We keep losing tenders from state fertiliser and grain boards because our packing lines end without a palletizer of our own. I want a four-axis palletizing robot arm that takes 300 kg, gripper included, from a conveyor to pallets on any side of it. Loads measure up to 1.2 × 0.8 m. The gripper flange must stay level everywhere, within 0.3° when loaded, also with the power off. It should reach 2.6 m from its own axis with the flange anywhere between the floor and 1.6 m, and lift the flange to 2.0 m closer in. The base turns half a turn each way at 90°/s, the two arm axes run at 100°/s, and the flange makes a full turn each way at 300°/s. Repeatability ±0.5 mm.

It bolts to the plinths these plants already have: eight M20 anchors, at (±320, ±270) and (±270, ±320) mm from the axis. Grippers fit ISO 9409-1-160-6-M10 and need air and signals. Our existing cabinet drives it, on 400 V and 18.2 kW. The halls are dusty and get hosed down, so IP65. It arrives standing, on a forklift, through a door 1.5 m wide and 3 m high, and may weigh 2.3 t at most. The tenders want wear parts that any dealer can supply by standard number, and motors that the plant's own fitter can change without taking the arm apart.

Plan for 150 a year and a build cost under $35,000 without the cabinet. We're iron founders and machinists. There's no money for permanent moulds or press dies, and final assembly is a small team with ordinary presses and one crane.

# The design

**1. What 300 kg does to each axis**

The payload weighs 2.94 kN. With the lower arm 80° forward, the elbow lies 1,250 × sin 80° = 1,231 mm ahead of the shoulder. Payload, wrist, forearm and linkage come to about 660 kg there, so 8.0 kN m. The lower arm adds about 1.4 kN m. The forearm drive sees 2.94 × 1.4 = 4.1 kN m from the payload and about 2.3 kN m from forearm and wrist. These dead weights are estimates until castings are weighed.

**2. Keeping the flange level without a motor**

A driven tilt axis would have to hold 2.94 kN × 0.25 m = 736 N m all day, and would put a motor, reducer and brake at the end of the arm. It would also depend on power or a brake to stay level. Instead, a rear rod, a triangle on the elbow and an upper rod form two parallelograms from the turntable to the wrist. The price is stiffness: the rear rod's lever about the shoulder is 325 mm with the arm upright and 206 mm at 30° back, but only 130 mm at 44° back. There the flange would tilt by an estimated 0.46°, so the controller stops the lower arm at 30° back.

**3. Both arm drives at the shoulder**

A drive at the elbow is the simpler layout. Its motor and reducer weigh about 103 kg, which costs the shoulder 103 × 9.81 × 1.231 = 1.24 kN m. So the two drives face each other on the shoulder line. The far one turns the lower arm. The near one turns a 500 mm crank, whose push rod moves the forearm's 500 mm tail. Over the motors this measures 2 × 666 = 1,332 mm, which passes the door.

Links of 1,250 and 1,400 mm start 270 ahead of the axis and 880 up. Forearm and lower arm may not come closer than 22.5° to a straight line, so the longest reach is 270 + 250 + 2,599 = 3,119 mm.

**4. Taking weight off the shoulder drive**

Unaided, the lower arm needs about 9.4 kN m against a rated 6.9. A weight 0.5 m behind the shoulder would need some 800 kg to supply 4 kN m, and that breaks the 2.3 t limit. Two nested springs in a can behind the shoulder do it instead. Their rates are about 43 and 26 N/mm. At 80° forward they pull 19.4 kN on a 201 mm lever: 3.9 kN m. The drive keeps about 5.5 kN m. The forearm drive gets a cast-iron counterweight on the crank, which also works against the forearm's dead weight.

**5. Motors, reducers and speed**

One motor size, 7.5 kW and 48 N m, serves three axes. The base could do with less, but one type costs less to buy and stock.

| Axis | Ratio | Motor speed | Rated / peak |
|---|---|---|---|
| Base | 171 | 2,560 of 3,000 rpm | 3,900 / 9,800 N m |
| Arm axes | 170.6 | 2,840 of 3,000 rpm | 6,900 / 17,000 N m |
| Flange | 61.7 | 3,080 of 3,200 rpm | 490 / 1,200 N m |

- **Arm axes:** 48 × 170.6 × 0.85 = 6,960 N m, continuously only up to 1,490 motor rpm, where 48 N m make 7.5 kW. Eighteen M16 screws hold each link to its reducer: (12 × 110 + 6 × 84 mm) × 130 kN × 0.12 = 28 kN m.
- **Base:** about 5,000 kg m² at full reach, so 9,800 / 5,000 = 2 rad/s² and 0.8 s to full speed.
- **Flange:** a 300 kg layer of 1.2 × 0.8 m has 52 kg m², so 23 rad/s² at peak.

**6. A hollow base axis with its motor outside the crank**

A motor on the axis would push the cables outside, where half a turn each way wears them. A hollow reducer leaves the middle free. Its bearings carry the whole robot and allow 27 kN m of tilt; I estimate 22 in a swing, still to be tested.

A pinion straight on the 112-tooth wheel would put the motor 202.5 mm from the axis, in the crank's path. A 51-tooth idler moves it out to 355.5 mm. Each tooth is thinned by 0.09 mm. Both meshes together give 0.36 / 168 / 35.1 × 3,119 = 0.19 mm at full reach.

**7. Iron boxes, and pivots from the catalogue**

Aluminium would be lighter, but it has under half the stiffness and costs more. Welded boxes need fitting, welding and stress relief 150 times a year. Ductile iron cast in sand needs only patterns and cores, and gives closed, tapering sections. The forearm's beam has walls of 10 to 12 mm. At its weakest section, a core hole 440 mm out, payload and wrist give 4.02 kN × 0.96 m, about 20 MPa, or 60 at the hole's edge, where common ductile iron endures over 100. Stiffness sets its size, not strength.

Elbow, wrist and rod pivots run on pairs of standard taper roller bearings (32008, 32010, 32014), set with shims, behind standard seals.

**8. Stops that allow the full range**

A fixed lug would take its own width out of the 360°. So a striker swings a lever onto one of two buffers at about ±181°. The lower arm has a finger with two buffers that land at 81.5° forward and 45.5° back. A third pair sits between arm and crank. At peak torque the finger's buffer takes 17,000 / 0.195 = 87 kN. None of these stops is sized for a full-speed run-over; the controller's limits must prevent that. Such limits can fail, so the stops must be made to halt the base and both arm axes at full load and speed: ½ × 5,000 × 1.57² = 6.2 kJ at the base. The forearm also needs a stop against the turntable just past its limit of 15.5° up: with the lower arm upright, the crank's buffer lands only at 68.5°, but at arctan(350 / 435) = 39° the upper rod lies in line with the forearm and loses its hold on the flange.

**9. Cables and air**

All lines enter at a plate behind the base. They are gripped in the base tunnel and again above the hollow axis, with 1.1 m free between, so half a turn twists them about 165° per metre. Wrist cables, gripper cable and a 10 mm air hose run inside both arms, with slack between clips at each joint.

**How the pieces are made**

- Structural parts, rods and motor plates: ductile iron, sand-cast with 1.5° draft and 3 mm of stock on machined faces.
- Counterweight: cast iron, cored to 55 mm walls.
- Pins and shafts: 42CrMo4, turned and ground.
- Caps, spacers and tubes: C45, turned. The four rod pivots share one design of pin and of cap.
- Gears: 16MnCr5, hobbed and case-hardened.
- Covers, striker and stop lever: laser-cut plate.
- Bought: motors, reducers, bearings, seals, buffers, plugs.

**Assembly and service**

1. Build the base reducer into the turntable, lower it onto the base and bolt it from below.
2. Add the pedestal with idler, pinion and motor, then the balancer, whose springs are closed in a press beforehand.
3. Join lower arm, crank and push rod, hang them between the cheeks, and push in the shoulder reducers and motors.
4. Jack the balancer's piston out and fit its pin.
5. Fit forearm, elbow shaft and triangle, then the wrist.
6. Press on the rear rod leaning back 10°, swing it up, then add the upper rod and counterweight.
7. Fit the base stop and harness, close the covers, fill with grease and set the zeros with an 8 mm pin.

All pivot caps, and the connector plate's screws and air union, go in with sealing compound.

The arm and flange motors come off with four screws and two plugs. The base motor can't be lifted straight past the ring of the near shoulder cheek, so it comes out sideways with its pedestal, which four more screws hold. On an arm axis the arm must be propped first, because the brake leaves with the motor, and the reducer's grease drained. A forgotten prop drops the arm on the fitter: each arm axis needs a lock to the shoulder cheek that must be in before the motor's screws can be reached. It must hold at any angle, since an arm whose brake won't release can't be moved to meet it. The axis is zeroed again afterwards.

**Check against the brief**

- 300 kg: met on estimated weights. Of 6.9 kN m rated, the lower arm takes 5.5 and the forearm 4.1 + 2.3 − 1.5 = 4.9, with a counterweight of about 160 kg almost 1 m behind the shoulder; tilt margin to be tested.
- 1.2 × 0.8 m loads: met for turning, on calculated inertia; the tilt that an off-centre load puts on the flange's bearings is to be tested.
- Level within 0.3°: missed on tolerances. From bending I estimate 0.2° up to 30° back, where the controller stops the lower arm, and 0.46° at 44° back. The price is room close in: with the forearm level, the flange stays at least 1,295 mm from the axis instead of 1,052. But ISO 2768-m lets the lower arm's length be 1.2 mm out, which alone tilts the flange by 1.2 / 206 rad = 0.33°.
- Reach 2.6 m, floor to 1.6 m: met, 2.9 m at both ends.
- Flange at 2.0 m: met, 2,205 mm.
- Turning ranges: met. Speeds: the ratios allow them, but the load may not: 5.5 kN m × 1.75 rad/s / 0.85 = 11.3 kW from a 7.5 kW motor. Its torque at 2,840 rpm and its heat over a cycle have to be worked out.
- ±0.5 mm: to be tested.
- Anchors and gripper flange: met. Air and signals: met, at the wrist.
- 18.2 kW: to be tested. The motors add up to 24.5 kW and must not all work at full power together. The controller caps their sum at 18.2 kW, which slows combined lifts: both arm axes at full load and speed need about (5.5 + 4.9) × 1.75 / 0.85 = 21 kW. Is that acceptable, and can the cabinet give each large motor 19 A, and 50 A at peak?
- IP65: to be tested; outputs have lip seals, the drives' static joints O-rings and the connector box a gasket. The pivot caps and the connector plate's screws and air union close metal to metal, so they get sealing compound. The arm covers get none, because the arms are open where the harness passes; the cables and hose inside run without a joint and are bought to stand hosing themselves.
- Door: met, 1,332 mm wide and about 2,550 mm high when parked.
- Forklift: the base has two pockets 122 × 72 mm; balance on the forks to be tested.
- 2.3 t: met. The estimated weights add up to about 2,060 kg, which the specification states.
- Standard wear parts: met for bearings and seals; the reducers are maker's units. Do the tenders accept that?
- Motor change: met for the flange motor; missed for the arm motors as long as they have no locks, and to be tested with the lock in once they have; taking the base motor out with its pedestal is to be tested.
- $35,000: not costed. Iron castings, one large motor type and shared pivot parts serve it.
- 150 a year without dies: met.
- Small team, ordinary presses, one crane: not shown. Elbow shaft, pins and rods are pressed in on the standing robot; a portable press for them and the heaviest lift must be settled.

**Weak end stops, an arm that can drop and a flange that can tilt**

Four needs are missed. The model that follows has none of them yet, and they hold up its release:

- **Stops for full load and speed:** the energy of both arm axes has to be worked out as for the base, then the buffers' stroke and force, and the lugs, finger and lever that carry them.
- **The forearm's stop against the turntable:** it needs a place that crank, counterweight and base motor leave free through the whole swing.
- **Arm locks:** each has to hold its axis at any angle, against about 5.5 kN m at the lower arm and up to 4.9 kN m at the forearm, and to bar the way to the motor's screws until it is in.
- **Pin distances:** bending leaves 0.1°, or 0.36 mm at the 206 mm lever, for all links and pivots together. Their drawings need tolerances to match.

design.py (build123d, millimetres) builds the pieces and their assembly, and ends with product, the parts list, where each made piece names the folder of its shop programs. Its other words: bodies: what moves as one, the first standing still; joins: how the copies of a body hold; joints: a tree, each at 0 in the pose drawn; stops: copies that meet at the end of a range; loops: pins that close a linkage; couples: gears, screws, belts and cables; followers: pushed along until they touch; springs: their two ends; cables: drawn only; order: each copy with the way it comes from, and how far; show: about six seconds of the product at work; stands: false if it is held, hung or bolted down; mounted: what a wall, door or bench holds; pushed: stays until it is moved on; yearly: how many are made in a year; spec: the ratings, loads, sizes and flows of such a product; drives: what moves each axis; tools: tool points with their payload; tolerances: datums, sizes and fits that matter, by piece. Part 1 of 4:

FILE: design.py
"""Four-axis palletizing robot, 300 kg: two parallelograms keep the tool flange level."""

import math
from collections import defaultdict, namedtuple
from functools import cache

from build123d import *


# ---------------------------------------------------------------- axes and links; pairs are (x, z)
SHOULDER_X, SHOULDER_Z = 270, 880
LOWER_ARM, FOREARM, CRANK = 1250, 1400, 500
FLANGE_X, FLANGE_Z = 250, -299.3  # from the wrist pivot
REAR_PIN = (-325, 150)  # the rear rod's pins, from shoulder and elbow
UPPER_PIN = (435, 350)  # the upper rod's pins, from elbow and wrist pivot
TRUNNION = (-650, -25)  # the balancer's pivot, from the shoulder
BALANCER_PIN = (-200, -25)
PUSH_ROD_Y, BALANCER_Y, UPPER_ROD_Y, REAR_ROD_Y = -95, 140, 166, 346

SHOULDER = Vector(SHOULDER_X, 0, SHOULDER_Z)
ELBOW = SHOULDER + Vector(0, 0, LOWER_ARM)
WRIST = ELBOW + Vector(FOREARM, 0, 0)
X, Y, Z, ORIGIN = Vector(1, 0, 0), Vector(0, 1, 0), Vector(0, 0, 1), Vector()

# ---------------------------------------------------------------- foundry and machine shop
DRAFT, STOCK, LEAD_IN = 1.5, 3, 0.8
PRESS, SLIP = 0.02, 0.05  # a shaft stands so much over, or under, its hole
PITCH = {3: 0.5, 4: 0.7, 5: 0.8, 6: 1, 8: 1.25, 10: 1.5, 12: 1.75, 16: 2, 20: 2.5, 24: 3}
TAP_DRILL = {(8, 1.25): 6.8, (12, 1.75): 10.2}  # the others are the thread less its pitch
CLEAR = {3: 3.4, 4: 4.5, 5: 5.5, 6: 6.6, 8: 9, 10: 11, 12: 13.5, 16: 17.5, 20: 22}
SHEET = 3
GAUGE = 8  # the pin that zeroes an axis, through two holes that line up
CORD, GROOVE = 2.5, (3.4, 1.9)  # the O-rings of motors and reducers, and their grooves' width and depth

# ---------------------------------------------------------------- pivots
ROD_EYE, ROD_BOSS, ROD_GAP = 48, 78, 4  # a levelling rod's eye, the boss that carries its pin, the gap between
ROD_BEARING, FORK_BEARING, ELBOW_BEARING = (40, 68, 19), (50, 80, 20), (70, 110, 25)  # 32008, 32010, 32014
PUSH_EYE, FORK_EAR, FORK_GAP = 56, 35, 3
FORK = FORK_EAR + FORK_GAP  # from an eye's face to the cap's seat
ELBOW_HUB, ELBOW_EAR, ELBOW_SPACER, WRIST_HUB = 100, 170, 32, 122  # half widths, and the length of a spacer with its shims
TRIANGLE_FACE = 276
SHIM = 1  # each pair of taper rollers is measured as it is built, and set to 0.03 of preload with shims of 0.1 to 2 in all
ROD_CAP, FORK_CAP, WRIST_CAP, ELBOW_CAP = (104, 86, 4), (120, 100, 6), (148, 120, 6), (180, 152, 6)  # diameter, bolt circle, screws

# ---------------------------------------------------------------- drives
Reducer = namedtuple("Reducer", "head head_h bearing body case flange flange_z bolts pins pin_circle pin cranks cam throw disc hollow module sun planet")
J1_REDUCER = Reducer(380, 34, (360, 404, 24), 432, (8, 157), 486, (95, 143), (460, 24, 12), 60, 388, 11, 276, 60, 2.2, 22, 100, 2, 88, 50)
SHOULDER_REDUCER = Reducer(280, 24, (250, 290, 20), 310, (7, 127), 395, (95, 120), (340, 16, 12), 52, 280, 10, 147, 56, 2, 20, 62, 1.5, 23, 75)
J4_REDUCER = Reducer(172, 16, (152, 180, 14), 196, (6, 93), 238, (13, 85), (216, 12, 8), 52, 172, 6, 98, 26, 1.2, 12, 40, 1, 61, 37)
Plug = namedtuple("Plug", "thread pitch axis reach")
M23, M40 = Plug(23, 1, 26, 78), Plug(40, 1.5, 38, 100)
Motor = namedtuple("Motor", "frame length flange spigot bolts shaft key stator stack brake plugs")
BIG_MOTOR = Motor(190, 320, 18, 114.3, (200, 12), (35, 79), (10, 3), (166, 106), 130, 44, (M40, M23))  # 180 frame
SMALL_MOTOR = Motor(130, 265, 12, 110, (145, 8), (22, 55), (8, 3), (112, 69), 80, 36, (M23, M23))  # 130 frame
J1_MODULE, J1_PINION, J1_IDLER, J1_WHEEL = 3, 23, 51, 112
J4_MODULE, J4_PINION, J4_WHEEL = 2, 38, 72
J1_BACKLASH, J4_BACKLASH = 0.03, 0.06  # each gear's teeth are thinned by so much of the module
BASE_TOP, J1_GEARS, J1_MOTOR_Z, J1_AZIMUTH, J1_MOTOR_TURN = 150, (410, 440), 572, -104, -10
OUTPUT_Y, PLATE = 185, 41  # the shoulder reducers' output faces; the motor plates' thickness
J4_OUTPUT_Z, J4_GEARS, J4_MOTOR_Z = -275, (-150, -130), -75  # from the wrist pivot

J1_IDLER_R = J1_MODULE * (J1_WHEEL + J1_IDLER) / 2
J1_MOTOR_R = J1_IDLER_R + J1_MODULE * (J1_IDLER + J1_PINION) / 2
J1_IDLER_AT, J1_MOTOR_AT = (Vector(r, 0, 0).rotate(Axis.Z, J1_AZIMUTH) for r in (J1_IDLER_R, J1_MOTOR_R))
J4_AT = Vector(FLANGE_X, 0, 0)
J4_MOTOR_AT = J4_AT - Y * (J4_MODULE * (J4_WHEEL + J4_PINION) / 2)
CASE_Y = OUTPUT_Y + SHOULDER_REDUCER.flange_z[0]
PLATE_Y = OUTPUT_Y + SHOULDER_REDUCER.flange_z[1]
MOTOR_Y = PLATE_Y + PLATE


# ================================================================ sketches and bodies
def xz(pair, y=0):
    return Vector(pair[0], y, pair[1])


def facing(at, out):
    """The plane at a point whose normal is out."""
    return Plane(at, x_dir=Y if abs(out.X) > 0.9 else X, z_dir=out)


def circle(at, out, diameter, count, start=0):
    """Points at even steps on a bolt circle."""
    return polar(at, out, [(diameter / 2, start + 360 * k / count) for k in range(count)])


def polar(at, out, spots):
    return [facing(at, out).from_local_coords(Vector(r, 0).rotate(Axis.Z, angle)) for r, angle in spots]


def grid(at, out, wide, high):
    return [facing(at, out).from_local_coords((u * wide / 2, v * high / 2)) for u, v in ((1, 1), (-1, 1), (-1, -1), (1, -1))]


def belt(wheels):
    """The face inside a belt that runs counter-clockwise round circles (u, v, r); r is negative in a hollow and 0 at a sharp corner."""
    runs, edges = [], []
    for (u0, v0, r0), (u1, v1, r1) in zip(wheels, wheels[1:] + wheels[:1]):
        turn = math.atan2(v1 - v0, u1 - u0) - math.acos((r0 - r1) / math.hypot(u1 - u0, v1 - v0))
        out = Vector(math.cos(turn), math.sin(turn))
        runs.append((Vector(u0, v0) + out * r0, Vector(u1, v1) + out * r1))
    for (a, b), (c, _) in zip(runs, runs[1:] + runs[:1]):
        edges += [Edge.make_line(a, b)] + ([Edge.make_tangent_arc(b, b - a, c)] if (c - b).length > 1e-6 else [])
    return Face(Wire(edges))


def rounded(corners):
    """The face with these corners (u, v) or (u, v, radius); a negative radius is a chamfer."""
    if sum(a[0] * b[1] - b[0] * a[1] for a, b in zip(corners, corners[1:] + corners[:1])) < 0:
        corners = corners[::-1]
    wheels = []
    for before, here, after in zip(corners[-1:] + corners[:-1], corners, corners[1:] + corners[:1]):
        p, r = Vector(here[:2]), here[2] if len(here) > 2 else 0
        a, b = (Vector(before[:2]) - p).normalized(), (Vector(after[:2]) - p).normalized()
        if r < 0:
            wheels += [(*tuple(p - way * r)[:2], 0) for way in (a, b)]
            continue
        centre = p + (a + b).normalized() * (r / math.sin(math.radians(a.get_angle(b)) / 2)) if r else p
        wheels.append((centre.X, centre.Y, math.copysign(r, b.cross(a).Z)))
    return belt(wheels)


def oblong(u0, v0, u1, v1, r=0):
    return rounded([(u0, v0, r), (u1, v0, r), (u1, v1, r), (u0, v1, r)])


def disc(u, v, r):
    return Face(Wire.make_circle(r, Plane((u, v, 0))))


def block(face, z0, z1, edge=0, parting=None, on=Plane.XY):
    """A sketch extruded from z0 to z1 with rounded edges; with a parting, it has draft both ways from there."""
    if parting is None:
        with BuildPart() as body:
            extrude(Pos(0, 0, z0) * face, z1 - z0, dir=Z)
            if edge:
                fillet(body.faces().sort_by(Axis.Z)[0].edges() + body.faces().sort_by(Axis.Z)[-1].edges(), edge)
        return body.part.solid().moved(on.location)
    middle, halves = min(max(parting, z0), z1), []
    for z in (z for z in (z0, z1) if z != middle):
        with BuildPart() as half:
            extrude(face, abs(z - middle), dir=Z, taper=DRAFT)
            if edge:
                fillet(half.faces().sort_by(Axis.Z)[-1].edges(), edge)
        halves.append(half.part if z > middle else half.part.mirror(Plane.XY))
    with BuildPart() as body:
        add(halves)
    return body.part.solid().moved(on.location * Pos(0, 0, middle))


def slab(face, y0, y1, edge=0, parting=None):
    """A side view (x, z) extruded across the robot, from y0 to y1."""
    return block(face, -y1, -y0, edge, None if parting is None else -parting, Plane.XZ)


def turned(profile, at=ORIGIN, out=Z):
    """A half section (radius, height) revolved about out."""
    with BuildPart() as body:
        revolve(Plane.XZ * rounded(profile), Axis.Z)
    return body.part.solid().moved(facing(at, out).location)


def peg(at, out, diameter, z0, z1):
    return Solid.make_cylinder(diameter / 2, z1 - z0, facing(at + out * z0, out))


def boss(pair, r, y0, y1, edge=5, parting=0):
    """A round boss across the robot, with draft from the parting."""
    middle, slope = min(max(parting, y0), y1), math.tan(math.radians(DRAFT))
    rim = [(r - slope * abs(y - middle), y, edge * (y != middle)) for y in sorted({y0, middle, y1})]
    return turned([(0, y0), *rim, (0, y1)], xz(pair), Y)


def eased(rows, count):
    """Rows at even steps, on curves that pass through the given ones and never overshoot them."""
    rates = [[(v - u) / (b[0] - a[0]) for u, v in zip(a, b)] for a, b in zip(rows, rows[1:])]
    slopes = [rates[0], *([2 * p * q / (p + q) if p * q > 0 else 0 for p, q in zip(a, b)] for a, b in zip(rates, rates[1:])), rates[-1]]
    for i in range(count):
        s = rows[0][0] + (rows[-1][0] - rows[0][0]) * i / (count - 1)
        k = max(j for j in range(len(rows) - 1) if rows[j][0] <= s + 1e-9)
        h = rows[k + 1][0] - rows[k][0]
        t = (s - rows[k][0]) / h
        yield [(1 + 2 * t) * (1 - t) ** 2 * a + t * (1 - t) ** 2 * h * p + t * t * (3 - 2 * t) * b + t * t * (t - 1) * h * q for a, b, p, q in zip(rows[k], rows[k + 1], slopes[k], slopes[k + 1])]


def beam(rows, corner, along=X, step=45, ruled=False):
    """A box section lofted through rows (place, y0, y1, low, high); low and high are z on a beam along X, and x on one along Z. It has draft from its middle plane."""
    sections = []
    for s, y0, y1, low, high in eased(rows, round((rows[-1][0] - rows[0][0]) / step) + 2):
        lean, y = math.tan(math.radians(DRAFT)) * (y1 - y0) / 2, (y0 + y1) / 2
        face = rounded([(y0, low + lean, corner), (y, low), (y1, low + lean, corner), (y1, high - lean, corner), (y, high), (y0, high - lean, corner)])
        sections.append(Plane(along * s, x_dir=Y, z_dir=X if along == X else -Z) * face.outer_wire())
    return Solid.make_loft(sections, ruled)


def blend(body, radius):
    """Fillets the creases that the last feature made."""
    fillet(body.edges(Select.NEW), radius)


# ================================================================ machined features
Bore = namedtuple("Bore", "at out face steps")  # a round face at at, and below it steps (diameter, depth)
Pad = namedtuple("Pad", "at out wide high")  # a flat face
Groove = namedtuple("Groove", "at out wide high corner width depth")  # for an O-ring round a window; sizes of its middle line
Holes = namedtuple("Holes", "points out kind d depth through sink pitch")
ABOVE = 60  # a cutter clears all that stands this far over its face


def tight(d):
    """The seat for a bearing's outer ring, N7."""
    return d - PRESS


def tapped(points, out, size, depth, through=False, pitch=None):
    return Holes(points, out, "tap", size, depth, through, None, pitch or PITCH[size])


def drilled(points, out, d, depth, sink=None, through=True):
    """sink: a counterbore (diameter, depth)."""
    return Holes(points, out, "drill", d, depth, through, sink, 0)


def reamed(points, out, d, depth, through=False):
    return Holes(points, out, "ream", d, depth, through, None, 0)


def grease_port(points, out, depth):
    """For a taper plug, DIN 906 M10 x 1."""
    return tapped(points, out, 10, depth, through=True, pitch=1)


def groove_line(groove, grow=0):
    return oblong(-groove.wide / 2 - grow, -groove.high / 2 - grow, groove.wide / 2 + grow, groove.high / 2 + grow, groove.corner + grow)


def drill_depth(holes):
    """How deep the drill's full diameter goes."""
    return holes.depth + (1 if holes.through else {"tap": 2.5 * holes.pitch, "ream": 2, "drill": 0}[holes.kind])


def drill_size(holes):
    return round(holes.d - (0.2 if holes.d < 13 else 0.5), 1) if holes.kind == "ream" else TAP_DRILL.get((holes.d, holes.pitch), holes.d - holes.pitch)


def cutters(feature):
    """The solids that a feature takes away."""
    if isinstance(feature, Pad):
        return [block(oblong(-feature.wide / 2, -feature.high / 2, feature.wide / 2, feature.high / 2, 12), 0, ABOVE, on=facing(feature.at, feature.out))]
    if isinstance(feature, Groove):
        return [block(groove_line(feature, feature.width / 2) - groove_line(feature, -feature.width / 2), -feature.depth, 1, on=facing(feature.at, feature.out))]
    if isinstance(feature, Bore):
        r = (feature.face or feature.steps[0][0] + 2 * LEAD_IN) / 2
        top = ABOVE if feature.face else 1
        section, floor = [(0, top), (r, top), (r, 0)], 0
        for d, depth in feature.steps:
            section += [(d / 2 + LEAD_IN, floor), (d / 2, floor - LEAD_IN), (d / 2, -depth)]
            floor = -depth
        return [turned(list(dict.fromkeys(section + [(0, floor)])), feature.at, feature.out)]
    r, core, deep = feature.d / 2, drill_size(feature) / 2, drill_depth(feature)
    mouth = [(feature.sink[0] / 2, 1), (feature.sink[0] / 2, -feature.sink[1]), (r, -feature.sink[1])] if feature.sink else [(r, 1)]
    if feature.through:
        floor = [(r, -deep), (0, -deep)]
    else:
        floor = [(r, -feature.depth), (core, -feature.depth), (core, -deep), (0, -deep - core * math.tan(math.radians(31)))]
    tool = turned(list(dict.fromkeys([(0, 1), *mouth, *floor])))
    return [tool.moved(facing(p, feature.out).location) for p in feature.points]


def machine(features):
    """Cuts seats, faces and holes into the piece that is being built."""
    if features:
        add([tool for feature in features for tool in cutters(feature)], mode=Mode.SUBTRACT)


def cap_holes(at, out, cap, size):
    return tapped(circle(at, out, cap[1], cap[2], 180 / cap[2]), out, size, 2 * size + 3)


def rod_seat(at, out):
    """The bearing seat, seal seat and cap screws of a levelling rod's pivot."""
    return [Bore(at, out, 124, [(tight(ROD_BEARING[1]), 64), (56, ROD_BOSS - 4)]), cap_holes(at, out, ROD_CAP, 6)]


def fork_seat(at, out, cap=FORK_CAP, ear=FORK_EAR):
    """The bearing seat and cap screws in one ear of a fork."""
    return [Bore(at, out, cap[0] + 14, [(tight(FORK_BEARING[1]), ear + 1)]), cap_holes(at, out, cap, 6)]


def carrier_bolts(spots):
    """The same spots (radius, angle) on each of a carrier's three posts."""
    return [(r, post + angle) for post in (90, 210, 330) for r, angle in spots]


J1_CARRIER_BOLTS = carrier_bolts([(155, a) for a in (-30, -15, 0, 15, 30)])
SHOULDER_CARRIER_BOLTS = carrier_bolts([(110, a) for a in (-21, -7, 7, 21)] + [(84, -9), (84, 9)])
J4_CARRIER_BOLTS = carrier_bolts([(62, a) for a in (-22, 0, 22)])


def case_bolts(reducer, at, out):
    return circle(at, out, reducer.bolts[0], reducer.bolts[1], 180 / reducer.bolts[1])


def motor_bolts(motor, at, out, turn=0):
    return circle(at, out, motor.bolts[0], 4, 45 + turn)


def output_seat(at, out):
    """Where a link is bolted to a shoulder reducer's carrier: a pilot and eighteen M16 holes; screws of class 12.9 grip 28 kN m."""
    return [Bore(at + out * 6, out, 324, [(SHOULDER_REDUCER.head, 6)]), tapped(polar(at, out, SHOULDER_CARRIER_BOLTS), out, 16, 30)]


# ================================================================ base
FOOT, FOOT_TOP, DRUM_R, BOX_REAR, BOX_HALF, TOWER_FRONT, TOWER_TOP = (710, 700), 30, 245, -555, 122, -440, 270
ANCHORS = [Vector(a * u, b * v, FOOT_TOP) for u, v in ((320, 270), (270, 320)) for a in (1, -1) for b in (1, -1)]  # M20 anchors
BASE_PARTING, BASE_DECK = 5, 112
BOX_FACE = Vector(BOX_REAR, 0, 138)
BOX_SCREWS = grid(BOX_FACE, -X, 210, 232) + [BOX_FACE + way * side for way in (Y * 105, Z * 116) for side in (1, -1)]
GROMMET, BULKHEAD = (90, 20), Vector(-340, 0, 77)  # a wall in the tunnel shuts the connector box; the harness passes it in a grommet
LEVER_AT, LEVER, LEVER_HALF, LEVER_SWING, LEVER_EYE, LEVER_SEAT = Vector(-490, 0, TOWER_TOP), 120, 20, 35, 25, 16
BUFFER, LEVER_BUFFER = (40, 14), Vector(58, LEVER_HALF + 14, 19)  # the buffers stand on cast lugs, so far along the swung lever, beside it and above its seat
LEVER_STOPS = [(LEVER_AT + Vector(LEVER_BUFFER.X, side * LEVER_BUFFER.Y, LEVER_BUFFER.Z).rotate(Axis.Z, side * LEVER_SWING), (Y * -side).rotate(Axis.Z, side * LEVER_SWING)) for side in (1, -1)]
LUG_TOP, J1_ZERO = TOWER_TOP + 42, Vector(-325, -95, BASE_TOP + 8)
BASE_CUTS = [
    *(Pad(Vector(a * 247, b * 255, 0), -Z, 232, 206) for a in (1, -1) for b in (1, -1)),
    Bore(Z * BASE_DECK, -Z, 340, []),
    Bore(Z * (BASE_TOP + 6), Z, 2 * DRUM_R + 6, [(J1_REDUCER.head, 6), (90, BASE_TOP + 7 - BASE_DECK)]),
    *(Bore(p, Z, 42, []) for p in ANCHORS),
    Bore(LEVER_AT, Z, 66, [(LEVER_EYE, LEVER_SEAT)]),
    Pad(BOX_FACE, -X, 276, 290),
    drilled(ANCHORS, Z, 22, FOOT_TOP),
    drilled(polar(Z * BASE_TOP, Z, J1_CARRIER_BOLTS), Z, CLEAR[16], BASE_TOP - BASE_DECK),
    tapped([LEVER_AT - Z * LEVER_SEAT], Z, 12, 25),
    *(tapped([at], out, 8, 16) for at, out in LEVER_STOPS),
    reamed([J1_ZERO], Z, GAUGE, 14),
    tapped(BOX_SCREWS, -X, 6, 15),
]


@cache
def base_skin():
    with BuildPart() as skin:
        add(block(oblong(-FOOT[0] / 2, -FOOT[1] / 2, FOOT[0] / 2, FOOT[1] / 2, 30), BASE_PARTING, FOOT_TOP + 2, 4, BASE_PARTING))
        add([block(oblong(a * 140, b * 160, a * 353, b * 348, 29), -STOCK, BASE_PARTING, 0, BASE_PARTING) for a in (1, -1) for b in (1, -1)])  # feet
        add(block(disc(0, 0, DRUM_R), BASE_PARTING, BASE_TOP + 6 + STOCK, 6, BASE_PARTING))
        blend(skin, 10)
        add([block(oblong(-205, b * 190, 225, b * 348, 10), BASE_PARTING, 120, 12, BASE_PARTING) for b in (1, -1)])  # fork pockets
        add(block(oblong(TOWER_FRONT - 40, -BOX_HALF + 2, -180, BOX_HALF - 2, 16), BASE_PARTING, BASE_TOP, 12, BASE_PARTING))  # cable tunnel
        blend(skin, 10)
        add(block(oblong(BOX_REAR - 16, -BOX_HALF - 4, TOWER_FRONT + 5, BOX_HALF + 4, 12), BASE_PARTING, TOWER_TOP - 2, 6, BASE_PARTING))
        blend(skin, 10)
        add(block(oblong(BOX_REAR - 40, -200, BOX_REAR - STOCK, 200), 0, 300), mode=Mode.SUBTRACT)  # a core forms this face
        add(block(disc(LEVER_AT.X, 0, 30), TOWER_TOP - 10, TOWER_TOP + STOCK, 0, BASE_PARTING))
        for at, out in LEVER_STOPS:
            lean = (at.Z - TOWER_TOP + 10) * math.tan(math.radians(DRAFT))
            add(block(oblong(-38, -24, lean, 24, 5), TOWER_TOP - 10, LUG_TOP, 3, BASE_PARTING, Plane((at.X, at.Y, 0), x_dir=out, z_dir=Z)))
        add(block(disc(J1_ZERO.X, J1_ZERO.Y, 13), BASE_TOP - 6, J1_ZERO.Z, 2, BASE_PARTING))
        for y in (-140, 140):  # front ribs
            add(block(oblong(170, y - 11, 300, y + 11, 5), BASE_PARTING, 130, 0, BASE_PARTING) & slab(rounded([(160, 0), (296, 0), (296, 25), (205, 125), (160, 125)]), y - 20, y + 20))
    return skin.part


@cache
def base_rooms():
    """The hollow under the deck, the tunnel with its wall, the connector box, and the two fork pockets."""
    with BuildPart() as room:
        add(block(disc(0, 0, 212), -40, BASE_DECK - STOCK, 14) & block(oblong(-300, -182, 300, 182), -50, 200))
        add(peg(ORIGIN, Z, 82, 0, BASE_TOP + 50))
        add(turned([(0, BASE_DECK - 10), (62, BASE_DECK - 10), (62, BASE_DECK), (41, BASE_DECK + 21), (0, BASE_DECK + 21)]))  # the harness bends up here
        add(block(oblong(-104, 19, 104, 105, 12), BULKHEAD.X + GROMMET[1], -150, on=Plane.YZ))
        add(block(oblong(-76, 19, 76, 132, 12), BULKHEAD.X + GROMMET[1], -265, on=Plane.YZ))
        add(peg(BULKHEAD, X, GROMMET[0], -5, GROMMET[1] + 5))
        add(block(oblong(-92, 22, 92, 132, 14), TOWER_FRONT - 40, BULKHEAD.X, on=Plane.YZ))
        add(block(oblong(-92, 32, 92, 234, 14), BOX_REAR - 60, TOWER_FRONT - 18, on=Plane.YZ) - block(oblong(LEVER_AT.X - 16, -18, TOWER_FRONT, 18, 12), 212, 250, 5))
    return [room.part, *(block(oblong(b * 210, FOOT_TOP + 4, b * 332, 106, 8), -250, 270, on=Plane.YZ) for b in (1, -1))]


@cache
def base_casting():
    return base_skin().cut(*base_rooms())


def make_base():
    with BuildPart() as base:
        add(base_casting())
        machine(BASE_CUTS)
    return base.part


# ================================================================ turntable
PLATE_R, PLATE_Z, TUB_R, TUB_TOP, DECK_Z = 360, (295, 330), 300, 447, 468
J1_CASE_Z = BASE_TOP + J1_REDUCER.flange_z[1]
J1_BEARING_Z, J1_BEARING = 446, (120, 150, 16)  # 61824
COLLAR_Z, COLLAR_SCREWS = 480, 152
CHEEK, RING_R, PEDESTAL_Y = (240, 290), 264, -205
TURNTABLE_SECTION = [(212, J1_CASE_Z - STOCK), (248, J1_CASE_Z - STOCK), (254, PLATE_Z[0]), (PLATE_R, PLATE_Z[0], -3), (PLATE_R, PLATE_Z[1], 5), (TUB_R, PLATE_Z[1], 8), (TUB_R, TUB_TOP, 5),
                     (196, TUB_TOP, -4), (196, DECK_Z, 12), (92, DECK_Z, -3), (92, COLLAR_Z, -3), (58, COLLAR_Z), (58, J1_BEARING_Z - STOCK), (90, J1_BEARING_Z - STOCK), (96, 452), (178, 452, -5),
                     (178, J1_CASE_Z + 24, -4), (212, J1_CASE_Z + 24, -3)]
TUB_ROOM = [(194, 336, -5), (244, 336, -5), (250, 314, -5), (286, 314, -5), (286, 433, -5), (194, 433, -5)]  # dry and drained
IDLER_WINDOW, WINDOW_WALL = (-143, J1_GEARS[0] - 6, 25, J1_GEARS[1] + 6), 16
J1_OUTLET, CLIP_POST = Vector(-130, 60, DECK_Z), Vector(45, -150, 535)
APRON = [(TUB_R - 16, TUB_TOP - 8), (TUB_R - 4, TUB_TOP - 8), (451, 720), (431, 720), (TUB_R - 16, TUB_TOP + 6)]
CHEEK_SIDE = [(45, TUB_TOP - 8), (135, TUB_TOP - 8), (451, 720, 150), (478, 880), (200, 1045), (20, 1048, 8), (20, 990, 60), (45, 900, 60)]
CHEEK_POCKET = [(78, 745, 20), (78, 492, 22), (150, 505, 60), (325, 655, 18), (185, 668, 150)]
WINDOW_AT, WINDOW_R = (150, 595), 56
# No wall stands behind the near cheek: up to its ring it is thicker on the inside, with a heel at its rear edge and a haunch into the apron
NEAR_CHEEK_Y, HEEL_THICK = -232, 28
HEEL = [(-250, TUB_TOP - 8), (-176, TUB_TOP - 8), (-176, TUB_TOP + 6), (-212, 475, 60), (NEAR_CHEEK_Y - 2, 600), (-250, 600)]
HAUNCH = [(TUB_R - 44, TUB_TOP - 8), (TUB_R - 8, TUB_TOP - 8), (395, 630), (385, 630), (330, 580)]
CRANK_ROOM = [(NEAR_CHEEK_Y + 4, 645), (-CHEEK[0] - 4, 685), (-CHEEK[0] - 4, 1100), (-200, 1100), (-200, 645)]
TRUNNION_AT = (SHOULDER_X + TRUNNION[0], SHOULDER_Z + TRUNNION[1])
TRUNNION_HALF = 200  # from the balancer's middle to the trunnion pins' flanges
LUG_AT = (SHOULDER_X + REAR_PIN[0], SHOULDER_Z + REAR_PIN[1])
LUG_Y = REAR_ROD_Y + ROD_EYE / 2 + ROD_GAP
NEAR_SUPPORT = [(-345, PLATE_Z[1] - 5), (-290, PLATE_Z[1] - 5), (-290, 470, 30), (-305, 560, 200), (-305, 800, 60), (-335, 880, 30), (-430, 880, 30), (-465, 770, 100), (-465, 587, 50), (-405, 520, 90)]
FAR_WALL = [(-140, PLATE_Z[1] - 5), (58, PLATE_Z[1] - 5), (58, 955, 25), (-150, 955, 100), (-430, 890, 30), (-465, 770, 100), (-465, 587, 50), (-405, 520, 90)]
FAR_POCKETS = [[(-128, 362, 20), (24, 362, 20), (24, 715, 20), (-160, 715, 20), (-160, 390, 20)], [(-190, 402, 14), (-190, 915, 20), (-300, 892, 14), (-300, 775, 30), (-432, 750, 20), (-432, 598, 30), (-385, 545, 60)]]
CRADLE = [(-272, 426), (-405, 520, 90), (-463, 587, 50), (-463, 760), (-445, 760), (-445, 594, 32), (-393, 534, 70), (-250, 432)]
PEDESTAL_SCREWS = grid(Vector(-75, PEDESTAL_Y, 428), -Y, 184, 96)
PEDESTAL_DOWELS = [Vector(-125, PEDESTAL_Y, 378), Vector(-20, PEDESTAL_Y, 477)]
STRIKER_SCREWS = [Vector(322, y, PLATE_Z[0] - 2) for y in (-32, 32)]
RIM_HOLES = polar(SHOULDER - Y * 278, -Y, [(240, a) for a in range(-15, 136, 15)])
J2_ZERO, J3_ZERO = polar(ORIGIN, -Y, [(240, 82.5), (240, -7.5)])  # from the shoulder
# J2's stops: a finger on the lower arm's far flank carries two buffers, which land flat on two lugs inside the far cheek, 1.5 degrees past the working range forward and 15.5 past it backward
J2_STOPS, FINGER_ANGLE, FINGER_HALF, FINGER_Y = (-81.5, 45.5), 80, 28, (142, 234)
CHEEK_LUG, CHEEK_LUG_Y = [(172, 0, 5), (215, 0, 5), (186, 72, 8), (140, 72, 8)], (195, 250)  # along the finger, and away from its buffer
TURNTABLE_CUTS = [
    Bore(Z * J1_CASE_Z, -Z, 512, [(J1_REDUCER.body, 17)]),
    Bore(Z * J1_BEARING_Z, -Z, 196, [(tight(J1_BEARING[1]), 16), (125, 35)]),
    Pad(Vector(324, 0, PLATE_Z[0] - 2), -Z, 84, 140),
    *(Bore(SHOULDER + out * CASE_Y, out, 416, [(SHOULDER_REDUCER.body, CASE_Y - CHEEK[0] + 1)]) for out in (-Y, Y)),
    *(Bore(xz(TRUNNION_AT, BALANCER_Y) + out * TRUNNION_HALF, out, 136, [(50, 38)]) for out in (-Y, Y)),
    *rod_seat(xz(LUG_AT, LUG_Y + ROD_BOSS), Y),
    Pad(Vector(-75, PEDESTAL_Y, 429), -Y, 232, 136),
    tapped(case_bolts(J1_REDUCER, Z * J1_CASE_Z, -Z), -Z, 12, 25),
    tapped(STRIKER_SCREWS, -Z, 16, PLATE_Z[1] - PLATE_Z[0] + 2, through=True),
    *(tapped(case_bolts(SHOULDER_REDUCER, SHOULDER + out * CASE_Y, out), out, 12, 26) for out in (-Y, Y)),
    *(tapped(circle(xz(TRUNNION_AT, BALANCER_Y) + out * TRUNNION_HALF, out, 88, 6), out, 8, 18) for out in (-Y, Y)),
    drilled(RIM_HOLES, -Y, 18, 36),
    tapped(circle(Z * COLLAR_Z, Z, COLLAR_SCREWS, 4, 45), Z, 6, 9),
    tapped(PEDESTAL_SCREWS, -Y, 12, 16),
    reamed(PEDESTAL_DOWELS, -Y, 10, 18),
    reamed([Vector(J1_ZERO.X, J1_ZERO.Y, PLATE_Z[0])], -Z, GAUGE, PLATE_Z[1] - PLATE_Z[0], through=True),
    reamed([SHOULDER + p - Y * 278 for p in (J2_ZERO, J3_ZERO)], -Y, GAUGE, 36, through=True),
    drilled(circle(Z * PLATE_Z[0], -Z, 540, 2, 30), -Z, GAUGE, 20),
    grease_port([J1_OUTLET], Z, 16),
    tapped([CLIP_POST], Z, 6, 12),
]


def finger_half(y):
    """Half the thickness of the drafted finger."""
    return FINGER_HALF - (y - FINGER_Y[0]) * math.tan(math.radians(DRAFT))


def cheek_lug(side, turn):
    """The lug on which a buffer lands when the lower arm has turned so far."""
    outline = rounded([(u, side * (finger_half(CHEEK_LUG_Y[1]) + BUFFER[1] + v), r) for u, v, r in CHEEK_LUG])
    return slab(Pos(SHOULDER_X, SHOULDER_Z) * Rot(0, 0, FINGER_ANGLE + turn) * outline, *CHEEK_LUG_Y, 3, CHEEK_LUG_Y[1])


@cache
def turntable_casting():
    x0, z0, x1, z1 = IDLER_WINDOW
    idler_box = slab(oblong(x0 - WINDOW_WALL, z0 - WINDOW_WALL, x1 + WINDOW_WALL, z1 + WINDOW_WALL, 8), PEDESTAL_Y + 10, -70) - peg(ORIGIN, Z, 364, 300, 500)
    crank_room = block(rounded(CRANK_ROOM), 0, 520, on=Plane.YZ)
    with BuildPart() as cheeks:
        add([slab(rounded(CHEEK_SIDE), y0, y1, 7) for y0, y1 in ((-274, NEAR_CHEEK_Y), (CHEEK[0] + 4, 274))])
        add(block(rounded(HEEL), CHEEK_SIDE[0][0], CHEEK_SIDE[0][0] + HEEL_THICK, on=Plane.YZ))
        add(crank_room, mode=Mode.SUBTRACT)
        for side in (-1, 1):
            add(turned([(0, CHEEK[0]), (223, CHEEK[0]), (226, 243), (RING_R - 26 * (side > 0), 243, -3), (RING_R - 26 * (side > 0), 278, 5), (226, 278), (222, CHEEK[1] + 4, -2.5), (210, CHEEK[1] + 4),
                        (208, CASE_Y + STOCK), (0, CASE_Y + STOCK)], SHOULDER, Y * side))
    with BuildPart() as casting:
        add(turned(TURNTABLE_SECTION))
        add(turned(APRON) & block(oblong(60, -262, 500, 262), 400, 700))
        add(turned(HAUNCH) & block(oblong(60, -250, 500, -130), 400, 700))
        add(slab(disc(SHOULDER_X, SHOULDER_Z, 205), -CHEEK[0] - 4, CHEEK[0] + 4), mode=Mode.SUBTRACT)  # room for the lower arm's hub
        add([crank_room, slab(disc(SHOULDER_X, SHOULDER_Z, 336), NEAR_CHEEK_Y, -156, 35)], mode=Mode.SUBTRACT)  # and for the crank and its stop
        add(cheeks.part)
        add([cheek_lug(side, turn) for side, turn in zip((-1, 1), J2_STOPS)])
        blend(casting, 4)
        add(slab(rounded(NEAR_SUPPORT), -54, -27, 6))
        add(slab(rounded(FAR_WALL), 307, 331, 6))
        add([slab(rounded(pocket), 320, 345) for pocket in FAR_POCKETS], mode=Mode.SUBTRACT)
        add(slab(rounded(CRADLE), -40, 320) - peg(Vector(-500, BALANCER_Y, 815), X, 340, 0, 100))
        add(slab(oblong(22, 640, 56, 950, 8), 250, 320))
        add(slab(oblong(22, PLATE_Z[1] - 5, 56, 520, 8), 250, 320))
        for y0, y1 in ((-TRUNNION_HALF - STOCK, -163), (163, TRUNNION_HALF + STOCK)):
            add(slab(disc(*TRUNNION_AT, 62), BALANCER_Y + y0, BALANCER_Y + y1, 3))
            blend(casting, 10)
        add(slab(disc(*LUG_AT, 56), LUG_Y, LUG_Y + ROD_BOSS + STOCK, 4))
        add(slab(belt([(*LUG_AT, 52), (-125, 900, 10), (15, 900, 10)]), LUG_Y + 5, LUG_Y + 40, 6))
        add(block(rounded([(320, 740), (LUG_Y + 36, 880, 30), (LUG_Y + 36, 930), (320, 930)]), -122, 12, 6, on=Plane.YZ))
        blend(casting, 10)
        add(block(rounded([(300, 760), (322, 778, 10), (LUG_Y + 12, 882, 10), (LUG_Y + 12, 908, 10), (300, 908)]), -100, -10, on=Plane.YZ), mode=Mode.SUBTRACT)  # the lug's bracket is cored from the inside
        add(block(oblong(-197, -400, 45, PEDESTAL_Y + 6, 10), PLATE_Z[1], 500), mode=Mode.SUBTRACT)  # the pedestal's bay
        add(slab(oblong(-188, PLATE_Z[1] - 5, 38, 494, 12), PEDESTAL_Y + 4, -172) - peg(ORIGIN, Z, 358, 300, 460))
        add(slab(oblong(-186, 365, 36, 492, 10), PEDESTAL_Y - STOCK, -185))
        add(block(oblong(288, -62, 354, 62, 12), PLATE_Z[0] - 2 - STOCK, PLATE_Z[0] + 5))
        add(turned(TUB_ROOM) - block(oblong(-213, -400, 61, -160), 200, 500), mode=Mode.SUBTRACT)
        add(idler_box)  # closes the gear room all round the idler's window
        add(turned([(0, DECK_Z - 5), (24, DECK_Z - 5), (15, DECK_Z + 14, 10), (13, CLIP_POST.Z, 2), (0, CLIP_POST.Z)], Vector(CLIP_POST.X, CLIP_POST.Y)))
        add([peg(p, Z, 64, 420, TUB_TOP + 1) for p in polar(ORIGIN, Z, [(238, a) for a in (-20, 20, 75, 120, 200)])], mode=Mode.SUBTRACT)  # core holes
        add(slab(oblong(*IDLER_WINDOW, 6), PEDESTAL_Y - 10, -100), mode=Mode.SUBTRACT)
        for side in (-1, 1):
            add(slab(rounded(CHEEK_POCKET), *sorted((side * 260, side * 274.5))) - slab(disc(SHOULDER_X, SHOULDER_Z, RING_R - 26 * (side > 0)), -300, 300), mode=Mode.SUBTRACT)
        add(slab(disc(*WINDOW_AT, WINDOW_R), -280, 280), mode=Mode.SUBTRACT)
        add(turned([(0, -12), (WINDOW_R - 2, -12), (WINDOW_R + 11, 1), (0, 1)], xz(WINDOW_AT, NEAR_CHEEK_Y), Y), mode=Mode.SUBTRACT)  # a lead-in for the cables
        add(slab(disc(SHOULDER_X, SHOULDER_Z, SHOULDER_REDUCER.body / 2 - 4), -300, 300), mode=Mode.SUBTRACT)
        add([slab(disc(*TRUNNION_AT, 21), -80, 360), slab(disc(*LUG_AT, 24), LUG_Y - 5, 470)], mode=Mode.SUBTRACT)
    return casting.part


def make_turntable():
    with BuildPart() as turntable:
        add(turntable_casting())
        machine(TURNTABLE_CUTS)
    return turntable.part


# ================================================================ J1 pedestal: carries the motor, its pinion and the idler
PEDESTAL_FLOOR, IDLER_FLOOR, GEAR_BEARING = 388, 386, (25, 47, 12)  # 6005, under the pinion and in the idler
PEDESTAL_FLANGE = 22
PEDESTAL_GROOVE = Groove(Vector((IDLER_WINDOW[0] + IDLER_WINDOW[2]) / 2, PEDESTAL_Y, sum(J1_GEARS) / 2), Y, 179, 54, 9, 4, 2.3)
PEDESTAL_SECTION = [(0, PEDESTAL_FLOOR - STOCK), (54, PEDESTAL_FLOOR - STOCK, 3), (54, 482, 40), (88, 540, 20), (88, 560), (0, 560)]
PEDESTAL_ROOM = [(0, 370), (39, 370), (39, 399), (43, 403), (43, 490), (53, 530), (53, 590), (0, 590)]  # wider round the pinion's teeth
PEDESTAL_CUTS = [
    Bore(J1_MOTOR_AT + Z * J1_MOTOR_Z, Z, 290, [(BIG_MOTOR.spigot, 8)]),
    Bore(J1_MOTOR_AT + Z * PEDESTAL_FLOOR, -Z, 116, [(84, 17)]),
    Bore(J1_IDLER_AT + Z * IDLER_FLOOR, -Z, 68, [(38, J1_GEARS[1] - IDLER_FLOOR + 0.4), (25, J1_GEARS[1] - IDLER_FLOOR + 16)]),
    Pad(Vector(-75, PEDESTAL_Y, 428), Y, 250, 160),
    PEDESTAL_GROOVE,
    tapped(motor_bolts(BIG_MOTOR, J1_MOTOR_AT + Z * J1_MOTOR_Z, Z, J1_MOTOR_TURN), Z, 12, 22, through=True),
    tapped(circle(J1_MOTOR_AT + Z * PEDESTAL_FLOOR, -Z, 96, 6, 30), -Z, 5, 9),
    tapped(circle(J1_IDLER_AT + Z * IDLER_FLOOR, -Z, 50, 2), -Z, 5, 10),
    drilled(PEDESTAL_SCREWS, Y, CLEAR[12], PEDESTAL_FLANGE),
    drilled(PEDESTAL_DOWELS, Y, 10.1, 14, through=False),
]


@cache
def pedestal_casting():
    (mx, my, _), (ix, iy, _) = J1_MOTOR_AT, J1_IDLER_AT
    top = facing(J1_MOTOR_AT, Z).rotated((0, 0, J1_MOTOR_TURN))
    with BuildPart() as casting:
        add(turned(PEDESTAL_SECTION, J1_MOTOR_AT))
        add(block(oblong(-98, -98, 98, 98, 22), J1_MOTOR_Z - 22, J1_MOTOR_Z + STOCK, 3, on=top))
        blend(casting, 10)
        for turn in (0, 90):  # ribs under the motor's flange
            add(block(rounded([(-50, 470), (50, 470), (96, 540), (96, 555), (-96, 555), (-96, 540)]), -8, 8, 3, on=Plane(J1_MOTOR_AT, x_dir=X.rotate(Axis.Z, turn + J1_MOTOR_TURN), z_dir=-Y.rotate(Axis.Z, turn + J1_MOTOR_TURN))))
            blend(casting, 6)
        add(block(disc(ix, iy, 95), IDLER_FLOOR + 6, 460, 8))
        blend(casting, 10)
        add(block(disc(ix, iy, 30), IDLER_FLOOR - STOCK, 468, 2))
        add(block(rounded([(mx - 9, my), (mx + 9, my), (mx + 9, PEDESTAL_Y - 10), (mx - 9, PEDESTAL_Y - 10)]), 450, 488, 4))
        add(block(oblong(-300, PEDESTAL_Y - 8, 200, 0), 300, 600), mode=Mode.SUBTRACT)
        add(slab(oblong(-185, 364, 37, 492, 14), PEDESTAL_Y - PEDESTAL_FLANGE, PEDESTAL_Y + STOCK))
        add(turned(PEDESTAL_ROOM, J1_MOTOR_AT), mode=Mode.SUBTRACT)
        add(block(belt([(ix, iy, 84), (ix + 84, -150, 0), (ix - 84, -150, 0)]), J1_GEARS[0] - 6, J1_GEARS[1] + 6) - peg(J1_IDLER_AT, Z, 35, J1_GEARS[1] - STOCK, 460), mode=Mode.SUBTRACT)
    return casting.part


def make_j1_pedestal():
    with BuildPart() as pedestal:
        add(pedestal_casting())
        machine(PEDESTAL_CUTS)
    return pedestal.part


# ================================================================ lower arm; origin on the shoulder axis
LOWER_ARM_ROWS = [(40, -150, 150, -115, 140), (170, -160, 160, -72, 147), (295, -160, 160, -41, 147), (370, -150, 150, -30, 147), (444, -136, 136, -15, 147), (550, -130, 130, -43, 147), (695, -130, 130, -43, 147),
                  (757, -130, 130, -15, 147), (880, -135, 135, -45, 147), (1060, -154, 154, -40, 144), (1140, -160, 160, -39, 124), (1245, -160, 160, -66, 88)]
LOWER_ARM_ROOM = [(60, -88, 128, -85, 100), (190, -110, 140, -52, 133), (295, -146, 146, -27, 134), (444, -123, 123, -3, 134), (550, -118, 118, -28, 134), (695, -118, 118, -28, 132), (760, -118, 118, -3, 126),
                  (880, -118, 118, -31, 84), (1060, -112, 112, -27, 16)]
SCOOP = [(-150, 1120), (5, 1120, 30), (160, 745), (260, 745), (260, 1400), (-150, 1400)]  # the folded forearm lies here
HUB_R, ELBOW_R, HUB_NEAR = 156, 96, -137
HUB_PADS = (-110, 120)  # flats in the hub's hollow, behind and before the axis: the riser feeds the near wall through them
ARM_COVER_AT, ARM_COVER = Vector(-51, 0, 625), (160, 150)
CRANK_BACK, CRANK_HORN = [(-120, 100), (-405, 60, 60)], [(150, 70), (268, 22, 30)]  # the two edges of the crank that land on the arm's buffers
STOP_Y, STOP_FRONT, STOP_CHIN, STOP_TOP, STOP_SEAT = -200, 108, 284, 338, 25  # the buffers' plane, the stop's outline, and half a seat's length


def arm_buffer(edge, along, turn):
    """A buffer's seat and axis: the crank's edge lands flat on it, so far along, when the crank has turned so far against the arm."""
    start, end = (xz(p, STOP_Y).rotate(Axis.Y, -turn) for p in edge)
    way = (end - start).normalized()
    out = way.cross(Y) * math.copysign(1, -turn)
    return start + way * along - out * BUFFER[1], out


def seat_ends(at, out):
    """The two corners of the stop between which a buffer sits."""
    return [(p.X, p.Z, 5) for p in (at + out.cross(Y) * side * STOP_SEAT for side in (-1, 1))]


ARM_BUFFERS = [arm_buffer(CRANK_BACK, 155, -72.5), arm_buffer(CRANK_HORN, 110, 68.5)]  # just past the working range of J3 against J2
REAR_SEAT, FRONT_SEAT = (seat_ends(at, out) for at, out in ARM_BUFFERS)
ARM_STOP = [(REAR_SEAT[0][0], STOP_TOP, 12), *REAR_SEAT, *FRONT_SEAT, (STOP_FRONT, STOP_CHIN, 6), (STOP_FRONT, STOP_TOP, 12)]
FINGER_R, FINGER_BUFFER = (130, 230), (195, 212)  # the finger's ends, and its buffers' radius and plane
FINGER_STEP = [(100, 180), (170, 180, 12), (173, 260), (100, 260)]  # clears the reducer and leaves a web to the hub
FINGER_BUFFERS = [(Vector(*FINGER_BUFFER, side * finger_half(FINGER_BUFFER[1])).rotate(Axis.Y, -FINGER_ANGLE), (Z * side).rotate(Axis.X, -side * DRAFT).rotate(Axis.Y, -FINGER_ANGLE)) for side in (-1, 1)]
ELBOW_AT = (0, LOWER_ARM)
ARM_COVER_HOLES = tapped(grid(ARM_COVER_AT, -X, 136, 126), -X, 6, 12)
ARM_LUG, EAR_TOP = Vector(-12, -150, 950), LOWER_ARM + 96.5
EAR_PORT = Vector(0, 128, EAR_TOP)  # greases the far ear's bearing
ZERO_SCREWS = (40, 60)  # from a zero plate's gauge hole
J2_ZERO_PLATE = J2_ZERO - Y * 228
LOWER_ARM_CUTS = [
    *output_seat(Y * OUTPUT_Y, Y),
    Bore(Y * HUB_NEAR, -Y, 176, [(130, 18)]),
    tapped(circle(Y * (HUB_NEAR + 18), -Y, 102, 6), -Y, 10, 22),
    *(Bore(xz(ELBOW_AT) + out * ELBOW_EAR, out, 204, [(tight(ELBOW_BEARING[1]), ELBOW_EAR - ELBOW_HUB - ELBOW_SPACER), (100, ELBOW_EAR - ELBOW_HUB - 4)]) for out in (-Y, Y)),
    cap_holes(xz(ELBOW_AT, -ELBOW_EAR), -Y, ELBOW_CAP, 8),
    Bore(xz(BALANCER_PIN, BALANCER_Y + 38), Y, 70, [(25, 78)]),
    ARM_COVER_HOLES,
    tapped([EAR_PORT], Z, 6, 10),
    drilled([EAR_PORT], Z, 5, 48),
    drilled([Vector(0, -120, EAR_TOP)], Z, 4, 2, through=False),  # the mark under the forearm's zero plate
    tapped([J2_ZERO_PLATE + Z * v for v in ZERO_SCREWS], -Y, 4, 10),
    tapped([ARM_LUG], -Y, 10, 16),
    *(tapped([at], out, 8, 16) for at, out in ARM_BUFFERS + FINGER_BUFFERS),
]


def finger():
    """The finger of J2's stops, with its web to the hub."""
    with BuildPart() as body:
        add(slab(oblong(FINGER_R[0], -FINGER_HALF, FINGER_R[1], FINGER_HALF, 8), *FINGER_Y, 2, 0))
        add(block(rounded(FINGER_STEP), -FINGER_HALF, FINGER_HALF), mode=Mode.SUBTRACT)
    return body.part.rotate(Axis.Y, -FINGER_ANGLE)

@cache
def lower_arm_skin():
    with BuildPart() as skin:
        add(beam(LOWER_ARM_ROWS, 20, Z))
        add(turned([(0, HUB_NEAR + 2), (206, HUB_NEAR + 2, 12), (214, -200), (0, -200)], ORIGIN, Y), mode=Mode.SUBTRACT)  # room for the crank's hub
        add(boss((0, 0), HUB_R + 5, HUB_NEAR + 3, OUTPUT_Y + 6 + STOCK, 6))
        add(boss((0, 0), 84, HUB_NEAR - STOCK, 0, 0))
        add(turned([(0, OUTPUT_Y + STOCK), (135, OUTPUT_Y + STOCK), (136, 220), (0, 220)], ORIGIN, Y), mode=Mode.SUBTRACT)
        add(boss(ELBOW_AT, ELBOW_R + 4, -ELBOW_EAR - STOCK, ELBOW_EAR + STOCK, 6))
        blend(skin, 10)
        add(slab(belt([(*BALANCER_PIN, 40), (-100, -58, 20), (-100, 70, 20)]), BALANCER_Y - 38, BALANCER_Y + 37, 4))
        blend(skin, 6)
        add(boss(BALANCER_PIN, 30, BALANCER_Y, BALANCER_Y + 38 + STOCK, 0))
        add(slab(rounded(ARM_STOP), -228, -140, 4))  # the stop between arm and crank
        blend(skin, 10)
        add(finger())
        blend(skin, 6)
        add(block(oblong(-82, 548, 82, 702, 20), ARM_COVER_AT.X, -20, on=Plane.YZ))
        blend(skin, 10)
        add(boss((ARM_LUG.X, ARM_LUG.Z), 22, ARM_LUG.Y, -120, 3))
    return skin.part


@cache
def lower_arm_rooms():
    with BuildPart() as room:
        add(beam(LOWER_ARM_ROOM, -7, Z, 60))
        add(slab((disc(0, 0, HUB_R - 16) & oblong(HUB_PADS[0], -HUB_R, HUB_PADS[1], HUB_R)).face(), -92, 138, 12))
        add(block(oblong(-105, -60, 85, 60, 30), -230, -60))  # the harness comes in here
        add(block(oblong(-52, 577, 52, 673, 22), -110, 0, on=Plane.YZ))
        add(block(oblong(-58, 890, 58, 1045, 30), 0, 200, on=Plane.YZ))  # and leaves here
        add(slab(rounded(SCOOP), -ELBOW_HUB - 9, ELBOW_HUB + 9, 10))
        add(slab(disc(*ELBOW_AT, 46), -210, 210))
    return [room.part, slab(oblong(-290, -130, -HUB_R - 6, 110), BALANCER_Y - 13, BALANCER_Y + 13)]


@cache
def lower_arm_casting():
    return lower_arm_skin().cut(*lower_arm_rooms())


def make_lower_arm():
    with BuildPart() as arm:
        add(lower_arm_casting())
        machine(LOWER_ARM_CUTS)
    return arm.part


# ================================================================ crank and counterweight; origin on the shoulder axis
CRANK_Y, WEIGHT_X, WEIGHT_SEAT = (-230, -165), -840, Vector(-840, -270, 43)
CRANK_SIDE = [(WEIGHT_X - STOCK, -26), (-680, -26, 300), (-480, -104, 120), (-120, -120), *CRANK_BACK, (-490, 113, 60), (WEIGHT_X - STOCK, 113)]
CRANK_STOP = [*CRANK_HORN, (312, -42, 8), (280, -82, 20), (243, -138, 25), (120, -158)]
CRANK_FLARE = [(WEIGHT_X - 20, -385), (-790, -385, 20), (-690, -262, 200), (-585, CRANK_Y[0] + 1), (-585, -200), (WEIGHT_X - 20, -200)]
CRANK_PIN = (-CRANK, 0)
SUPPORT_BEARING = (60, 110, 28)  # C 2212: its rings shift along each other, so that only the reducers locate arm and crank
CRANK_FAR = PUSH_ROD_Y + PUSH_EYE / 2 + FORK
WEIGHT_BOLTS = grid(WEIGHT_SEAT - Y * 22, -X, 84, 66)
WEIGHT_DOWELS = [WEIGHT_SEAT + Y * y for y in (-96, 72)]
CRANK_CUTS = [
    *output_seat(-Y * OUTPUT_Y, -Y),
    Bore(Y * -140, Y, 170, [(tight(SUPPORT_BEARING[1]), SUPPORT_BEARING[2]), (98, SUPPORT_BEARING[2] + 7)]),
    reamed([J3_ZERO - Y * 224], -Y, GAUGE, 14),
    *fork_seat(xz(CRANK_PIN, CRANK_Y[0] - 2), -Y, ear=PUSH_ROD_Y - PUSH_EYE / 2 - FORK_GAP - CRANK_Y[0] + 2),
    *fork_seat(xz(CRANK_PIN, CRANK_FAR), Y),
    Pad(WEIGHT_SEAT + Y * -5, -X, 244, 164),
    tapped(WEIGHT_BOLTS, -X, 20, 34),
    reamed(WEIGHT_DOWELS, -X, 12, 20),
]


@cache
def crank_casting():
    near = PUSH_ROD_Y - PUSH_EYE / 2 - FORK_GAP
    with BuildPart() as casting:
        add(slab(rounded(CRANK_SIDE), *CRANK_Y, 8))
        add(slab(rounded(CRANK_SIDE), -380, -190, 8) & block(rounded(CRANK_FLARE), -200, 200))
        add(slab(rounded(CRANK_STOP), -224, -172, 6))
        add(turned([(0, -140 + STOCK), (80, -140 + STOCK), (84, -143), (176, -143, 10), (200, -166, 10), (200, -234, 6), (0, -234)], ORIGIN, Y))
        blend(casting, 10)
        add(turned([(0, -OUTPUT_Y - STOCK), (135, -OUTPUT_Y - STOCK), (136, -194), (163, -194), (165, -240), (0, -240)], ORIGIN, Y), mode=Mode.SUBTRACT)
        add(slab(disc(*CRANK_PIN, 63), CRANK_Y[0] - 2 - STOCK, near, 3))
        add(slab(belt([(*CRANK_PIN, 62), (-535, -84, 12), (-420, -84, 14), (-412, -30, 14)]), -180, CRANK_FAR - 3, 5))
        add(slab(disc(*CRANK_PIN, 61), -60, CRANK_FAR + STOCK))
        add(slab(rounded([(-600, -68), (-470, -68, 50), (-380, 22), (-380, 120), (-600, 120)]), near, CRANK_FAR - FORK_EAR), mode=Mode.SUBTRACT)  # the push rod's slot
        add(slab(rounded([(-385, -72, 18), (-225, -86, 18), (-225, 58, 18), (-385, 34, 18)]), -175, -155, 8), mode=Mode.SUBTRACT)  # pockets
        add(block(rounded([(-790, -150), (-790, -335, 8), (-700, -238, 120), (-600, -208, 10), (-600, -150)]), -2, 89, 6), mode=Mode.SUBTRACT)
        add(block(oblong(-528, -211, -424, -146, 14), -140, -58, 8), mode=Mode.SUBTRACT)
        add(slab(disc(*CRANK_PIN, 36), -260, 0), mode=Mode.SUBTRACT)
    return casting.part


def make_crank():
    with BuildPart() as crank:
        add(crank_casting())
        machine(CRANK_CUTS)
    return crank.part


WEIGHT_ROWS = [(-130, -1120, -520), (-40, -1127, -526), (50, -1132, -530), (190, -1113, -522), (330, -1084, -510)]  # height, rear, near side
WEIGHT_TOP = [(-1200, 325), (-1005, 325, 150), (-800, 262), (-800, 400), (-1200, 400)]
WEIGHT_INNER, WEIGHT_GRIP, WEIGHT_PARTING = -172, 50, WEIGHT_ROWS[2][0]
WEIGHT_WALL = 55  # cored from below, since iron isn't poured thicker
WEIGHT_CUTS = [
    Pad(WEIGHT_SEAT + Y * -5, X, 250, 170),
    drilled(WEIGHT_BOLTS, X, CLEAR[20], WEIGHT_GRIP + 8),
    drilled([p - X * 295 for p in WEIGHT_BOLTS], -X, CLEAR[20], 295 - WEIGHT_GRIP, (34, 295 - WEIGHT_GRIP)),
    drilled(WEIGHT_DOWELS, X, 12.2, 22, through=False),
]


def weight_section(z, rear, near, wall=0):
    lean = abs(z - WEIGHT_PARTING) * math.tan(math.radians(DRAFT))
    front, inner, rear, near = WEIGHT_X - 2 - (wall or lean), WEIGHT_INNER - lean - wall, rear + wall, near + wall
    corners = [(front, inner, 8 if wall else 16), (rear, inner, 8 if wall else 16), (rear + 28 - 0.1 * wall, -395 + 0.4 * wall, 260 - wall), (-925 + 0.25 * wall, near, 8 if wall else 50), (front, near, 8 if wall else 22)]
    return Pos(0, 0, z) * rounded(corners).outer_wire()


@cache
def weight_skin():
    with BuildPart() as skin:
        add([Solid.make_loft([weight_section(*row) for row in eased(half, 4)]) for half in (WEIGHT_ROWS[:3], WEIGHT_ROWS[2:])])
        add(slab(rounded(WEIGHT_TOP), -600, -100), mode=Mode.SUBTRACT)
        flanks = skin.faces().filter_by(GeomType.BSPLINE).edges()
        fillet([e for e in flanks if min((e @ 0).Z, (e @ 1).Z) > 250 or max((e @ 0).Z, (e @ 1).Z) < WEIGHT_ROWS[0][0] + 1], 12)
        add(block(oblong(WEIGHT_X - 25, -387, WEIGHT_X + STOCK + 2, -183, 8), -32, 118, 0, WEIGHT_PARTING))
    return skin.part


@cache
def weight_room():
    with BuildPart() as room:
        add(Solid.make_loft([weight_section(*row, WEIGHT_WALL) for row in eased([(-200, *WEIGHT_ROWS[0][1:]), *WEIGHT_ROWS], 7)]))
        add(slab(rounded(WEIGHT_TOP), -600, -100).moved(Pos(0, 0, -WEIGHT_WALL)), mode=Mode.SUBTRACT)
        add(block(oblong(-1200, -600, -800, -100), 290, 400), mode=Mode.SUBTRACT)
    return room.part


@cache
def weight_casting():
    return weight_skin() - weight_room()


def make_counterweight():
    with BuildPart() as weight:
        add(weight_casting())
        machine(WEIGHT_CUTS)
    return weight.part


# ================================================================ forearm; origin on the elbow axis
FOREARM_ROOT = [(-505, -156, -34, -52, 54), (-420, -157, -31, -36, 89), (-330, -154, 0, -25, 123), (-240, -134, 66, -12, 160), (-140, -103, 95, -3, 195), (-60, -96, 96, 0, 200), (100, -96, 96, 4, 200), (302, -94, 94, 4, 200)]
FOREARM_BEAM = [(270, -86, 86, 20, 161), (420, -85, 85, 20, 159), (710, -80, 80, 9, 146), (1010, -75, 75, -18, 117), (1110, -77, 77, -30, 100), (1300, -108, 108, -52, 65), (1400, -110, 110, -58, 58)]
FOREARM_ROOM = [(-385, -142, -36, 30, 88), (-335, -140, -16, 4, 107), (-290, -132, 14, -6, 126), (-140, -92, 84, 8, 183), (-40, -85, 85, 11, 189), (200, -84, 84, 16, 188), (290, -76, 76, 30, 151), (420, -75, 75, 30, 149), (710, -70, 70, 19, 136), (1010, -65, 65, -8, 107),
                (1110, -67, 67, -20, 90), (1300, -96, 96, -41, 54), (1335, -97, 97, -44, 50)]  # walls of 10
TAIL_PIN, WRIST_AT = (-CRANK, 0), (FOREARM, 0)
TAIL_SLOT = [(-600, -110), (-275, -110), (-345, -25), (-455, 72), (-470, 130), (-600, 130)]
SIDE_COVER_AT, SIDE_COVER = Vector(170, -98, 94), (154, 140)
BELLY_COVER_AT, BELLY_COVER = Vector(850, 0, -28), 124
HARNESS_IN, HARNESS_OUT = 122, 1280
SIDE_COVER_HOLES, BELLY_COVER_HOLES = tapped(grid(SIDE_COVER_AT, -Y, 128, 114), -Y, 6, 14, through=True), tapped(circle(BELLY_COVER_AT, -Z, 102, 4, 45), -Z, 6, 14)
ELBOW_ZERO_PLATE, TOP_HOLES = Vector(0, -101, 109), grid(Vector(20, 0, 199), Z, 160, 110)
